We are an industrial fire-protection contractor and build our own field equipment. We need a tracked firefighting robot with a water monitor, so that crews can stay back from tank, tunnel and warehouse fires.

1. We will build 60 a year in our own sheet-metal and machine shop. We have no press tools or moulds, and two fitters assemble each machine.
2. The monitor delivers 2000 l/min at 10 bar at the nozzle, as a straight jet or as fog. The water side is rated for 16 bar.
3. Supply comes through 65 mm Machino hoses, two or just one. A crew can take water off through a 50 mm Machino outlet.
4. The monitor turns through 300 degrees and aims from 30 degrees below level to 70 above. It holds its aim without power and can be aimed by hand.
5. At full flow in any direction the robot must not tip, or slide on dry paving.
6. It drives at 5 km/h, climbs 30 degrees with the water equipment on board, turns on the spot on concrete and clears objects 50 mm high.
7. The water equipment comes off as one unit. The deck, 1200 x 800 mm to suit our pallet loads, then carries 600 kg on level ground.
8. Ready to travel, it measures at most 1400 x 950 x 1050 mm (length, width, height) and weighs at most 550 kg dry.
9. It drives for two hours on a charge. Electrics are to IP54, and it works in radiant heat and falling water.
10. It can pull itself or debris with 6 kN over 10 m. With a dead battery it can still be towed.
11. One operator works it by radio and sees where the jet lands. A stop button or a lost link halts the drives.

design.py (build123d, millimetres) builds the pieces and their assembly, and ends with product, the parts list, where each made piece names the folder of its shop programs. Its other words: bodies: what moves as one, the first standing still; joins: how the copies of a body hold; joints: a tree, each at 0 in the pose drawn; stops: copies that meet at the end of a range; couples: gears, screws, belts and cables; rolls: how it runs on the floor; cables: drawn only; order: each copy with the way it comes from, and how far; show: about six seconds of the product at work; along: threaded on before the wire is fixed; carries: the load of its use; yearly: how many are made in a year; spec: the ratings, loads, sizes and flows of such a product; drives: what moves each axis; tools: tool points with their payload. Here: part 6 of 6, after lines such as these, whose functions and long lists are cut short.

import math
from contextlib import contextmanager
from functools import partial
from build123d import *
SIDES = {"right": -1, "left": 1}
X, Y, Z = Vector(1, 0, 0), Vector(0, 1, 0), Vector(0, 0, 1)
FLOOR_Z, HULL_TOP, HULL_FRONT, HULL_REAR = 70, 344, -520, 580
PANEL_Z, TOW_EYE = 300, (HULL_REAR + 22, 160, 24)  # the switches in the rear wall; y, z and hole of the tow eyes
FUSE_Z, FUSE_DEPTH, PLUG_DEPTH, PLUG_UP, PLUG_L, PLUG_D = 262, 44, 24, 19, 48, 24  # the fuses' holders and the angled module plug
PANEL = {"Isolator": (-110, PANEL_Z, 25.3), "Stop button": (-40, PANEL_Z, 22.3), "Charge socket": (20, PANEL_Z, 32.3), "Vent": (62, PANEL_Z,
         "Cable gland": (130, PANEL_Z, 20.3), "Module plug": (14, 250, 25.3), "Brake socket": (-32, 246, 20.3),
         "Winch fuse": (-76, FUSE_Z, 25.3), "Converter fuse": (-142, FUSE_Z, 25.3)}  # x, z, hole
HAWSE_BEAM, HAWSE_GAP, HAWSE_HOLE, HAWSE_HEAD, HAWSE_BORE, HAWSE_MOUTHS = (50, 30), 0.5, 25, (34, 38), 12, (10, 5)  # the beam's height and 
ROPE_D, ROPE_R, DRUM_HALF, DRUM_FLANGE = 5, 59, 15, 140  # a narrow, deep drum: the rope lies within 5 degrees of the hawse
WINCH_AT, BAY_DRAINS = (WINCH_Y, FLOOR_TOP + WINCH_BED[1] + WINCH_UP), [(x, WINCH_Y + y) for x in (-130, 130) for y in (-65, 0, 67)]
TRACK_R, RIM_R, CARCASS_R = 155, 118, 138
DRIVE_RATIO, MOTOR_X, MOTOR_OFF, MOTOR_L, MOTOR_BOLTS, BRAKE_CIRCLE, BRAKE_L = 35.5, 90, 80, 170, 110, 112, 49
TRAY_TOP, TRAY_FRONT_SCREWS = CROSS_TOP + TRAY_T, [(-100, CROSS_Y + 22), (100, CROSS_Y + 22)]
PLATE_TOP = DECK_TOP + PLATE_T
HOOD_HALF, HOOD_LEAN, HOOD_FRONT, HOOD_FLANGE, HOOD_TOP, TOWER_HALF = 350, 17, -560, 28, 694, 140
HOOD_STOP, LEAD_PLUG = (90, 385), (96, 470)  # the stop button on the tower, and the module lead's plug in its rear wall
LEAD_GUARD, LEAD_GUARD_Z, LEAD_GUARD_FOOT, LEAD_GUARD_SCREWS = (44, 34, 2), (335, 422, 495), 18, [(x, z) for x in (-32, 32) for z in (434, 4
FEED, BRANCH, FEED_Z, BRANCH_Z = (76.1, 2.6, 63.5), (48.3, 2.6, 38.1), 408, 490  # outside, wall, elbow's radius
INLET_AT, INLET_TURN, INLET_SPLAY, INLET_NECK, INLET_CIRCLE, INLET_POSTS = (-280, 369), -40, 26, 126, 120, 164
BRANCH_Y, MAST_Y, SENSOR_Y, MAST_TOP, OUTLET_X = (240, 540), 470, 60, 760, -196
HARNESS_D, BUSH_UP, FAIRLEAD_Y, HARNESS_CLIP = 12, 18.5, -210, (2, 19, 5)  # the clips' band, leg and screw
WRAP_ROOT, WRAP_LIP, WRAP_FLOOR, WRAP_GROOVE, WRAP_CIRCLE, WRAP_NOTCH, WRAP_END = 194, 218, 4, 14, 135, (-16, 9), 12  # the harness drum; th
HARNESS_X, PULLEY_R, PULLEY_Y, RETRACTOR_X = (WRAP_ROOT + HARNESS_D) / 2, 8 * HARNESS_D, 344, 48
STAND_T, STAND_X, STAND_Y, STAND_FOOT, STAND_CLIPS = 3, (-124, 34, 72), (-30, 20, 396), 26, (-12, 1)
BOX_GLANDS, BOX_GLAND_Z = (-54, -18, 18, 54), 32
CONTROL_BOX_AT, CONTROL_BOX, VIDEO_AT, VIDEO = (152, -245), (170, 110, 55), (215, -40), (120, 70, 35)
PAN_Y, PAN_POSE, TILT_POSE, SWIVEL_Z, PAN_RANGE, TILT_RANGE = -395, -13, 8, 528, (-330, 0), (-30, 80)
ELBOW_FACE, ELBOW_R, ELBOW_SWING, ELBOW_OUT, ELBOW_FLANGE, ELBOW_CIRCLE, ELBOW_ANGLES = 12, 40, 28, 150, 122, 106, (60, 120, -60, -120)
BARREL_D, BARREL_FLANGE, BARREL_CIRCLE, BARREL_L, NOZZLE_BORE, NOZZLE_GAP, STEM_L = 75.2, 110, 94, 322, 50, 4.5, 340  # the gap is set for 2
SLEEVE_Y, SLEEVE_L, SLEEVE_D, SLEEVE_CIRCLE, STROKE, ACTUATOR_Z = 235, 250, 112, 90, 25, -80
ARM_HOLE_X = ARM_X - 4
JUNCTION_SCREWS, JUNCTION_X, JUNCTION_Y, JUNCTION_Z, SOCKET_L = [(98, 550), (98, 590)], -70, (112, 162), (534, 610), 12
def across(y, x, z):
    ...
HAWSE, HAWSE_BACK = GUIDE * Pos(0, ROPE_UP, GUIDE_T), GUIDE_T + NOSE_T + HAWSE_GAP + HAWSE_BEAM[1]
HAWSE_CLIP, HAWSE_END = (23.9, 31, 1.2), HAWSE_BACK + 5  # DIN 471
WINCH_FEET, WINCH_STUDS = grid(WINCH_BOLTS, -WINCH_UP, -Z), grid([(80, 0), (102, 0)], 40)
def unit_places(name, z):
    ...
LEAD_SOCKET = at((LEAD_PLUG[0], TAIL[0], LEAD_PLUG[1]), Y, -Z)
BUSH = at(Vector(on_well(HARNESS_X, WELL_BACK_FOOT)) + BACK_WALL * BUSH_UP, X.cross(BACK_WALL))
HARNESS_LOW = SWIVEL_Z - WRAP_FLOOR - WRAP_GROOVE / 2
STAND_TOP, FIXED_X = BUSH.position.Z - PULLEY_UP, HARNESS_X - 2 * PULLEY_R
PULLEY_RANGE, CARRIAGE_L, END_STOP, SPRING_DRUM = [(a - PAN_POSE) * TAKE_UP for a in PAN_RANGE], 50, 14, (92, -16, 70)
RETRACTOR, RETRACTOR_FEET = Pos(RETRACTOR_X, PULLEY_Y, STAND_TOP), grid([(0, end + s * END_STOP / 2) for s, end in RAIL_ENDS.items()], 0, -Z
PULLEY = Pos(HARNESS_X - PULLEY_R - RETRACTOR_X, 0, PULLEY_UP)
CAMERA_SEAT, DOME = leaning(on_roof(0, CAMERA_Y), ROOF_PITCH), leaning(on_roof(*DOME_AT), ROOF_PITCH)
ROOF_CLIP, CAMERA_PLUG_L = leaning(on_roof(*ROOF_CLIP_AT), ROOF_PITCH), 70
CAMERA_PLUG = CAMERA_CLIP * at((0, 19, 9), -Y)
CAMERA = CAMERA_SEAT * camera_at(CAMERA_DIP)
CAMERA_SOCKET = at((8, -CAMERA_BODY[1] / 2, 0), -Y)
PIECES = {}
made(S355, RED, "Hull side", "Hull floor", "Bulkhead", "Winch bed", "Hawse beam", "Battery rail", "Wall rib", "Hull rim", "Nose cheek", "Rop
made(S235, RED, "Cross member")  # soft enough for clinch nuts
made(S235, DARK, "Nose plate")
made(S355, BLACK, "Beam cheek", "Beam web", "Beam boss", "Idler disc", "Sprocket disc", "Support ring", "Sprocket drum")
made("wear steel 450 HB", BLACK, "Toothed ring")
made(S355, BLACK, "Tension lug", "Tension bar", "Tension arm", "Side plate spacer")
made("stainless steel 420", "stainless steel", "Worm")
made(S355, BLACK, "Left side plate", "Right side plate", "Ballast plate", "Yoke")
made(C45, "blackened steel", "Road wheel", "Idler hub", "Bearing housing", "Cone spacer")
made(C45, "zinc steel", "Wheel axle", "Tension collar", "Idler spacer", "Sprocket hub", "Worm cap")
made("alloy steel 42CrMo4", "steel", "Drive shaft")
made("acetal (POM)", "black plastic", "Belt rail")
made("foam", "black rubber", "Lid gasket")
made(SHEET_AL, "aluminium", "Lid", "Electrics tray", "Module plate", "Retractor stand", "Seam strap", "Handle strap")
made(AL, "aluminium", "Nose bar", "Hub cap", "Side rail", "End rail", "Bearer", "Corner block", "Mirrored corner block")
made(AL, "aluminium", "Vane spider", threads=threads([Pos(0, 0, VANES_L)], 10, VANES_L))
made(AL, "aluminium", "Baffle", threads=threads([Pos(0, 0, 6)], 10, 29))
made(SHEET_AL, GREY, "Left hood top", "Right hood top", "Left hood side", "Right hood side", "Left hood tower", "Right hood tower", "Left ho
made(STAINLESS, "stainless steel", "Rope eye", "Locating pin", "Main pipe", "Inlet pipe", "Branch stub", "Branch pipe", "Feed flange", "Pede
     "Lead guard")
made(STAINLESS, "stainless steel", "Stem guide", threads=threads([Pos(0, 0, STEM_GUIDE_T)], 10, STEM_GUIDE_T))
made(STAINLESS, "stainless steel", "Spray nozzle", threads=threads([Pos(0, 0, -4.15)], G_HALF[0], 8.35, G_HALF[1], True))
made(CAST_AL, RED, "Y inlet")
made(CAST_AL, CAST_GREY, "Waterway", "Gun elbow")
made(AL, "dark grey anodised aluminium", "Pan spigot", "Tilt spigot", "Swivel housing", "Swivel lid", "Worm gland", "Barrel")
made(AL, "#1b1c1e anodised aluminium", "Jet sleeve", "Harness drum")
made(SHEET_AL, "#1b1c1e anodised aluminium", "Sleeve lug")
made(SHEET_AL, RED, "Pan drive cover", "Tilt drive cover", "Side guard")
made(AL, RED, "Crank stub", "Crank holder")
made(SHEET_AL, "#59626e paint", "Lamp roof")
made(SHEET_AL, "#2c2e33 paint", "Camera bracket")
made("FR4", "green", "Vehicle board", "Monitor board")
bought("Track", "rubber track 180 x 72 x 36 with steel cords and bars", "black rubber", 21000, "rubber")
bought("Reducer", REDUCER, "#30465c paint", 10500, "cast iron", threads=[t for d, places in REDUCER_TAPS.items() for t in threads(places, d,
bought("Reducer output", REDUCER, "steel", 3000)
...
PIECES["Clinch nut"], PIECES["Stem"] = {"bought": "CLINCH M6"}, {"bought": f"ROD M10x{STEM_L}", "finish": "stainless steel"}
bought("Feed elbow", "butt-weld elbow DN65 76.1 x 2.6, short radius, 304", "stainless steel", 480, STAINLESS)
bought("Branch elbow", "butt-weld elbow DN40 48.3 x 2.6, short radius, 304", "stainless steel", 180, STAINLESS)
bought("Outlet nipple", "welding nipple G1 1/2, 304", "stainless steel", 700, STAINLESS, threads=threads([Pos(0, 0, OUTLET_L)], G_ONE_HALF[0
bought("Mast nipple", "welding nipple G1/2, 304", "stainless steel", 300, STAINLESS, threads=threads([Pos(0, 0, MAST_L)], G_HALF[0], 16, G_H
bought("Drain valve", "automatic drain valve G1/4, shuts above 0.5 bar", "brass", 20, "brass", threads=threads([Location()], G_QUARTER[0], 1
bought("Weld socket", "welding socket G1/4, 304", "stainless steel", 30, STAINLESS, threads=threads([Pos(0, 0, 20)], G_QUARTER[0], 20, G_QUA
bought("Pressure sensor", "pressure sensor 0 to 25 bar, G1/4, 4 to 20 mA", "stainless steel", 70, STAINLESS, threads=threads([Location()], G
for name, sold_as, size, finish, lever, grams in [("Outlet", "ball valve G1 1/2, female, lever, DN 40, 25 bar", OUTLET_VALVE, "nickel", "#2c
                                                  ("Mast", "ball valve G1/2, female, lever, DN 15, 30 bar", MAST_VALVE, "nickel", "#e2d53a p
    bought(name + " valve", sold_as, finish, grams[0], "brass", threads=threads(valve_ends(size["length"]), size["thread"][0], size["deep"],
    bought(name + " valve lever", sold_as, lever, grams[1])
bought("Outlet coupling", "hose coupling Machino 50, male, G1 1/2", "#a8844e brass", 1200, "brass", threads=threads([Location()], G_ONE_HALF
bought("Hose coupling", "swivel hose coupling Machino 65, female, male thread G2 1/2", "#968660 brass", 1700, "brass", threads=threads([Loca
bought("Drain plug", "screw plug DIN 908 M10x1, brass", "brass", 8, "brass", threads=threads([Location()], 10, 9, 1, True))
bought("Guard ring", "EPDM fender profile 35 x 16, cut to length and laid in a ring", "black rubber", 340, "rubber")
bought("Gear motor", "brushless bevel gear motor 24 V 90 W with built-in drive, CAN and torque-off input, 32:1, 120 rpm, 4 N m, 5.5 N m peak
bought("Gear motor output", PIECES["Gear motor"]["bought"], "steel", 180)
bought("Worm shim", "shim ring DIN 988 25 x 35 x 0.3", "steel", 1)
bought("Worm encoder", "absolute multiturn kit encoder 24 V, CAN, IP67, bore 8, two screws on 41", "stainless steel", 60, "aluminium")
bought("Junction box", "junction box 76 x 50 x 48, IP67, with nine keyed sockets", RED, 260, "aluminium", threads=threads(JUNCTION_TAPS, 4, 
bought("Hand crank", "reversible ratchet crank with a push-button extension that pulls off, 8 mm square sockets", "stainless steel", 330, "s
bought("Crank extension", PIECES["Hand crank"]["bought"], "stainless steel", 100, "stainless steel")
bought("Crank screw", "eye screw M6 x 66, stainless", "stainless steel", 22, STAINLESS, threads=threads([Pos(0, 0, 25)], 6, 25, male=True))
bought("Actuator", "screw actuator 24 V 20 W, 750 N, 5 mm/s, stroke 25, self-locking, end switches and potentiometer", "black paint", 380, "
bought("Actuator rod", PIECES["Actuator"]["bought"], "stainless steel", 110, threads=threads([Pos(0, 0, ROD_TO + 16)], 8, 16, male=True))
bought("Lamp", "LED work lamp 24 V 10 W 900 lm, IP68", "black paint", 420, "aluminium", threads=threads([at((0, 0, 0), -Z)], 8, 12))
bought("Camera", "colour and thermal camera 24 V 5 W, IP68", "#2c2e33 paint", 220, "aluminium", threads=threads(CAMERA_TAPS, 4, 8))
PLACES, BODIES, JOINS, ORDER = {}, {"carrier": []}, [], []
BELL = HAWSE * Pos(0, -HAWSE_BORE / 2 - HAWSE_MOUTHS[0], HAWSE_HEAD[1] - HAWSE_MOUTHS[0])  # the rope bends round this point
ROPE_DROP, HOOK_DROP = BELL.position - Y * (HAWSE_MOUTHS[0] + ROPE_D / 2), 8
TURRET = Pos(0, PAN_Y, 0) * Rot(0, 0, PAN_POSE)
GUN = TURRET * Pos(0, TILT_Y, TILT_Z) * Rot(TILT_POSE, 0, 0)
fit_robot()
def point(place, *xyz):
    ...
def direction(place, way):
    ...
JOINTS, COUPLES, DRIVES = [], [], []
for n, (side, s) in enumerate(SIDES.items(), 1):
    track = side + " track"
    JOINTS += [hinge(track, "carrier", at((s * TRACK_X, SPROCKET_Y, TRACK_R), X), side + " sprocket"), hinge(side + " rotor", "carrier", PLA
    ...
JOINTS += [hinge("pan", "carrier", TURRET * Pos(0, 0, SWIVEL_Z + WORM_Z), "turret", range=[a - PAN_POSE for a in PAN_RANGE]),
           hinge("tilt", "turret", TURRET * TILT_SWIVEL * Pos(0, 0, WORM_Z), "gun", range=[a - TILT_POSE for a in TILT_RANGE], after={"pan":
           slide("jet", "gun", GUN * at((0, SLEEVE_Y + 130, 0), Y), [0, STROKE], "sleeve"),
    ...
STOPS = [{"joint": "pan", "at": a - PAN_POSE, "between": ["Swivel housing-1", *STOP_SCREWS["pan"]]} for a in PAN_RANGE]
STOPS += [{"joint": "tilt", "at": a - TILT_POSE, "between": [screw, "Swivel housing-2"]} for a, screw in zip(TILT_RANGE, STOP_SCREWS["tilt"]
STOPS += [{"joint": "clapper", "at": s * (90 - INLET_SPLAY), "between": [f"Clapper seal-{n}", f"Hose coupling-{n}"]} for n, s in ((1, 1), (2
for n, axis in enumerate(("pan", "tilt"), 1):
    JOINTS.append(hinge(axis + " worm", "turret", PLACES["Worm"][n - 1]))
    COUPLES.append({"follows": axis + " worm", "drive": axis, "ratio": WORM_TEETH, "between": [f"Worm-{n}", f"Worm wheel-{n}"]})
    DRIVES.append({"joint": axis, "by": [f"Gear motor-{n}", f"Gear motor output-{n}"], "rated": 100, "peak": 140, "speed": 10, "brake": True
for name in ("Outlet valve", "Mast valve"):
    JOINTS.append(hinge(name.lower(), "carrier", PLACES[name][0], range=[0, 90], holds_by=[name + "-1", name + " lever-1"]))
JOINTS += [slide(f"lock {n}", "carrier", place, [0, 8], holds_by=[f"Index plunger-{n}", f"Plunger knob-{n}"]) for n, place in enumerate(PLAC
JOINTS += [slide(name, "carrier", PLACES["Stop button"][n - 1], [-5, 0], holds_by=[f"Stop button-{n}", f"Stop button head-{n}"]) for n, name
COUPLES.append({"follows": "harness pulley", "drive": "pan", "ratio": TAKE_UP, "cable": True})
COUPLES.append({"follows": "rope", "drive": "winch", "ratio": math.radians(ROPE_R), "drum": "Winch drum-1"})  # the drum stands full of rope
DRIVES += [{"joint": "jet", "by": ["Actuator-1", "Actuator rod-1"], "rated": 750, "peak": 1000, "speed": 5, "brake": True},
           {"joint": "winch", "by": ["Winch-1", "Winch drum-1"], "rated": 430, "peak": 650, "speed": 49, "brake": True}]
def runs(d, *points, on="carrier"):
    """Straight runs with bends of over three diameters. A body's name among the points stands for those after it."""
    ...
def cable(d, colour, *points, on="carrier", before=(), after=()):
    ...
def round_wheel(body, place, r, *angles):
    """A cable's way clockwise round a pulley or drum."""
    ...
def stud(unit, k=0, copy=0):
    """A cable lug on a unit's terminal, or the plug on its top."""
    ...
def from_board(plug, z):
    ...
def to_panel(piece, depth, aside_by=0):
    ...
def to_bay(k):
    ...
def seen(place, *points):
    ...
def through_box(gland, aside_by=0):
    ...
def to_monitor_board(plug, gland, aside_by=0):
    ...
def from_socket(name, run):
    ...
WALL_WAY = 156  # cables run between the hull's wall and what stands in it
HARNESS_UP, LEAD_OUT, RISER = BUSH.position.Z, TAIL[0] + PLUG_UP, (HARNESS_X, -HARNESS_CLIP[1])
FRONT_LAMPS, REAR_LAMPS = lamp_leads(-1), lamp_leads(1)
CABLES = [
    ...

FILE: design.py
    cable(4, "black", stud("Radio receiver") + X * 10, (40, 470, 306), (118, 470, 300), *to_panel("Aerial", 20)),
    cable(6, "black", *from_board("rear lamps", 328), (130, 440, 328), *to_panel("Cable gland", 14), (130, 622, PANEL_Z), (130, 618, 350), (170, *REAR_LAMPS[0][0][1:]), *REAR_LAMPS[0]),
    cable(6, "black", *from_board("front lamps", 312), (WALL_WAY, 200, 312), (WALL_WAY, 150, 256), *to_bay(2), (120, -400, 356), (120, -560, 356), (150, *FRONT_LAMPS[0][0][1:]), *FRONT_LAMPS[0]),
    *[cable(4, "black", *left[::-1], *right) for left, right in (FRONT_LAMPS, REAR_LAMPS)],
    *[cable(6, colour, stud("Winch relay", 3 - k), (WALL_WAY, 135 - 12 * k, 304), *to_bay(k), *seen(Pos(0, *WINCH_AT) * WINCH_STUDS[k], (0, 0, 50), (0, 0, 12))) for k, colour in enumerate(("red", "black"))],
    cable(10, "black", *seen(across(HULL_REAR, *PANEL["Module plug"][:2]), *[(x, -up, PLUG_UP) for x, up in ((PLUG_L, 0), (LEAD_PLUG[0] - PANEL["Module plug"][0], 0), (LEAD_PLUG[0] - PANEL["Module plug"][0], 44))]),
          (LEAD_PLUG[0], LEAD_OUT, LEAD_GUARD_Z[0]), point(LEAD_SOCKET, PLUG_L, 0, PLUG_UP)),
    cable(10, "black", *seen(LEAD_SOCKET, (0, 0, -PLUG_DEPTH), (0, 0, -70)), (120, 440, 450), (134, 100, 445), *to_monitor_board("supply", 1)),
    cable(6, "grey", *seen(Pos(*HOOD_STOP, HOOD_TOP), (0, 0, -48), (0, 0, -90)), (130, 290, 570), (150, -50, 470), *to_monitor_board("stop", 2, -3)),
    cable(4, "grey", *seen(Pos(0, SENSOR_Y, FEED_Z + 97), (0, -14, 0), (0, -28, 0), (0, -50, -20)), (30, -44, 486), (150, -70, 484), *to_monitor_board("sensor", 2, 3)),
    cable(5, "black", (*VIDEO_AT, PLATE_TOP + VIDEO[2] + 2), (VIDEO_AT[0], -90, 456), *to_monitor_board("video", 3)),
    *[cable(3, "black", (VIDEO_AT[0] + 11 * s, VIDEO_AT[1], PLATE_TOP + VIDEO[2] + 1), (VIDEO_AT[0] + 11 * s, -90, 456), *through_box(3, 4.3 * s), Vector(through_box(0)[1]) + (8, -4 - 2 * s, 0)) for s in (-1, 1)],
    # The harness winds into the drum's groove, and its end is clipped to the housing above. The retractor keeps it taut, and draws it back under the hood.
    cable(HARNESS_D, "black", *to_monitor_board("harness", 0)[:0:-1], (through_box(0)[0][0], -96, PLATE_TOP + BOX_GLAND_Z), (-40, -58, 468), (FIXED_X, -58, HARNESS_UP), (FIXED_X, STAND_Y[1], HARNESS_UP),
          after=round_wheel("harness pulley", RETRACTOR * PULLEY, PULLEY_R, 180, 135, 90)),
    cable(HARNESS_D, "black", "turret", *seen(TURRET, (*RISER, HARNESS_LOW + 40), (*RISER, HARNESS_LOW + 106), (HARNESS_X, 40, HARNESS_LOW + 106), (HARNESS_X, 126, 548)), *from_socket("harness", 40)[::-1],
          before=round_wheel("harness pulley", RETRACTOR * PULLEY, PULLEY_R, 90, 45, 0)
          + runs(HARNESS_D, (HARNESS_X, STAND_Y[0], HARNESS_UP), BUSH.position, (HARNESS_X, FAIRLEAD_Y, HARNESS_LOW), (HARNESS_X, PAN_Y + 30, HARNESS_LOW))
          + round_wheel("turret", TURRET * Pos(0, 0, HARNESS_LOW), HARNESS_X, WRAP_END)),
    cable(1.5, "grey", point(RETRACTOR, 0, CARRIAGE_L / 2, 17), "carrier", point(RETRACTOR, 0, SPRING_DRUM[0] - 12, 17), on="harness pulley"),
    cable(6, "black", *from_socket("pan motor", 20), *seen(TURRET, (-106, 40, 596), (-106, -40, 594), (-88, -80, 594), (-88, -140, 594), (30, -148, 590), (30, -126, 580)), on="turret"),
    cable(4, "black", *from_socket("pan encoder", 14), *seen(TURRET, (-84, 86, 561)), on="turret"),
    cable(6, "black", *from_socket("tilt motor", 21), *seen(TURRET, (-37, 112, 632), (-96, 108, 646), (-100, 116, 730), (-50, 122, 801), (-50, 79, 801)), on="turret"),
    cable(4, "black", *from_socket("tilt encoder", 16), *seen(TURRET, (-30, 104, 566), (57, 100, 570), (57, 78, 602)), on="turret"),
    # The gun's four leads rise to the tilt axis and cross it there, each in a slack bight.
    cable(5, "black", *from_socket("actuator", 96), "gun", *seen(GUN, (-84, 52, 8), (-66, 96, -40), (-50, 96, ACTUATOR_Z), (-18, 96, ACTUATOR_Z)), on="turret"),
    cable(5, "black", *from_socket("lamps", 100), "gun", *seen(GUN, (-106, 70, 10), (-125, 160, 0), (-ARM_HOLE_X, 370, -8), (-ARM_HOLE_X, 392, 27), (-ARM_HOLE_X, 415, 27)), on="turret"),
    cable(5, "black", *seen(GUN, (-92, 435, 45), (-70, 435, 45), (-36, 435, 66), (36, 435, 66), (70, 435, 45), (92, 435, 45)), on="gun"),
    cable(4, "black", *from_socket("aerial", 100), "gun", *seen(GUN, (-100, 60, 34), (-90, 170, 24), (-96, 330, 50)), *seen(GUN * ROOF_CLIP, (0, -34, 3), (0, 24, 3)), *seen(GUN * DOME, (4, -36, 10), (2, -15, 10)), on="turret"),
    cable(7, "black", *from_socket("camera", 84), "gun", *seen(GUN, (-76, 24, 30), (-56, 70, 42), (0, 102, 44)), *seen(GUN * CAMERA_PLUG, (0, 0, -11), (0, 0, CAMERA_PLUG_L + 8)), *seen(GUN * CAMERA * CAMERA_SOCKET, (0, 0, SOCKET_L + 16), (0, 0, SOCKET_L)), on="turret"),
    {"d": ROPE_D, "finish": "grey plastic", "through": [["carrier", [0, WINCH_AT[0] - 18, WINCH_AT[1] + ROPE_R - 3], [0, -0.95, -0.31]], ["carrier", point(HAWSE, 0, 0, -HAWSE_END), direction(HAWSE, Z)],
                                                        ["carrier", point(BELL, 0, HAWSE_MOUTHS[0] + ROPE_D / 2, 0), direction(HAWSE, Z)], ["carrier", tuple(ROPE_DROP), [0, 0, -1]],
                                                        ["hook", tuple(ROPE_DROP - Z * HOOK_DROP), [0, 0, -1]]]}]
for n, (side, s) in enumerate(SIDES.items()):
    x, inverter = s * WALL_WAY, unit_places("Inverter", TRAY_TOP)[n]
    control = [(-8, 312, 290), (-8, 452, 294), point(inverter, 12, -80, 44)] if s < 0 else []
    CABLES += [cable(7, "orange", stud("Inverter", 2 + k, n), (x, y, 318), (x, y, 222), (s * 142, y, 192)) for k in range(3) for y in [310 + 22 * k]]
    CABLES += [cable(5, "grey", (s * 116, 158, TRACK_R), (x, 158, TRACK_R), (x, 158, 280), (s * 146, 290, 280), *seen(inverter, (76, 28, 30), (54, 28, 30))),
               cable(4, "grey", *from_board(side + " brake", 284), (s * 20 + 60, 208, 284), (x, 208, 284), (x, 208, 210), (s * 143, 205, 191)),
               cable(4, "grey", *to_panel("Brake socket", 24, 3 * s)[::-1], (PANEL["Brake socket"][0] + 3 * s, 500, 238), (s * 50, 400, 238), (s * MOTOR_X, 200, 238), (s * MOTOR_X, 200, 219)),
               cable(5, "grey", *from_board(side + " inverter", 290), *control, point(inverter, 12, -55, 40))]

product = {
    "name": "Tracked firefighting robot",
    "yearly": 60,
    "pieces": PIECES,
    "bodies": BODIES,
    "joins": JOINS,
    "joints": JOINTS,
    "stops": STOPS,
    "couples": COUPLES,
    "drives": DRIVES,
    "rolls": {"along": [0, -1, 0], "wheels": [["right track", "Support ring-1"], ["left track", "Support ring-2"]]},
    "tools": [{"on": "Barrel-1", "at": point(GUN, 0, ELBOW_OUT + BARREL_L, 0), "payload_kg": 1},  # it carries only its water; the jet's thrust is under loads
              {"on": "Module plate-1", "at": [0, 0, PLATE_TOP], "payload_kg": 500}],  # the deck's 600 kg, less the module
    "cables": CABLES,
    "order": ORDER,
    "show": [{"move": {"roll": 800}, "seconds": 1.5}, {"move": {"tilt": 30}, "seconds": 1}, {"move": {"pan": -180 - PAN_POSE}, "seconds": 2}, {"move": {"jet": STROKE, "tilt": 45}, "seconds": 1}],
    "carries": [{"on": ["Bearer-1", "Bearer-2"], "newtons": 5900}],
    "spec": {"grams": 535000,  # the pieces' sum, with the ballast
             "size": [None, None, 935], "volts": 51.2, "ip": 54,
             "flows": [{"of": "water", "bar": 10, "in": point(PLACES["Hose coupling"][0], 0, 0, 15), "out": point(GUN, 0, ELBOW_OUT + BARREL_L + 1, 31.5)},
                       {"of": "water", "bar": 10, "in": point(PLACES["Hose coupling"][0], 0, 0, 15), "out": point(PLACES["Hose coupling"][1], 0, 0, 15), "open": {"clapper": 0}, "shut": {"clapper": INLET_SPLAY - 90}},
                       {"of": "water", "bar": 10, "in": point(PLACES["Hose coupling"][0], 0, 0, 15), "out": point(PLACES["Outlet coupling"][0], 0, 0, 90), "open": {"outlet valve": 90}, "shut": {"outlet valve": 0}},
                       {"of": "water", "bar": 10, "in": point(PLACES["Hose coupling"][0], 0, 0, 15), "out": point(PLACES["Spray nozzle"][0], 0, 0, 60), "open": {"mast valve": 90}, "shut": {"mast valve": 0}}],
             "loads": [{"on": "Barrel-1", "newtons": 1500, "way": direction(GUN, -Y)}, {"in": "Waterway-1", "bar": 16}]},  # the jet's thrust at 2000 l/min; PN16
}
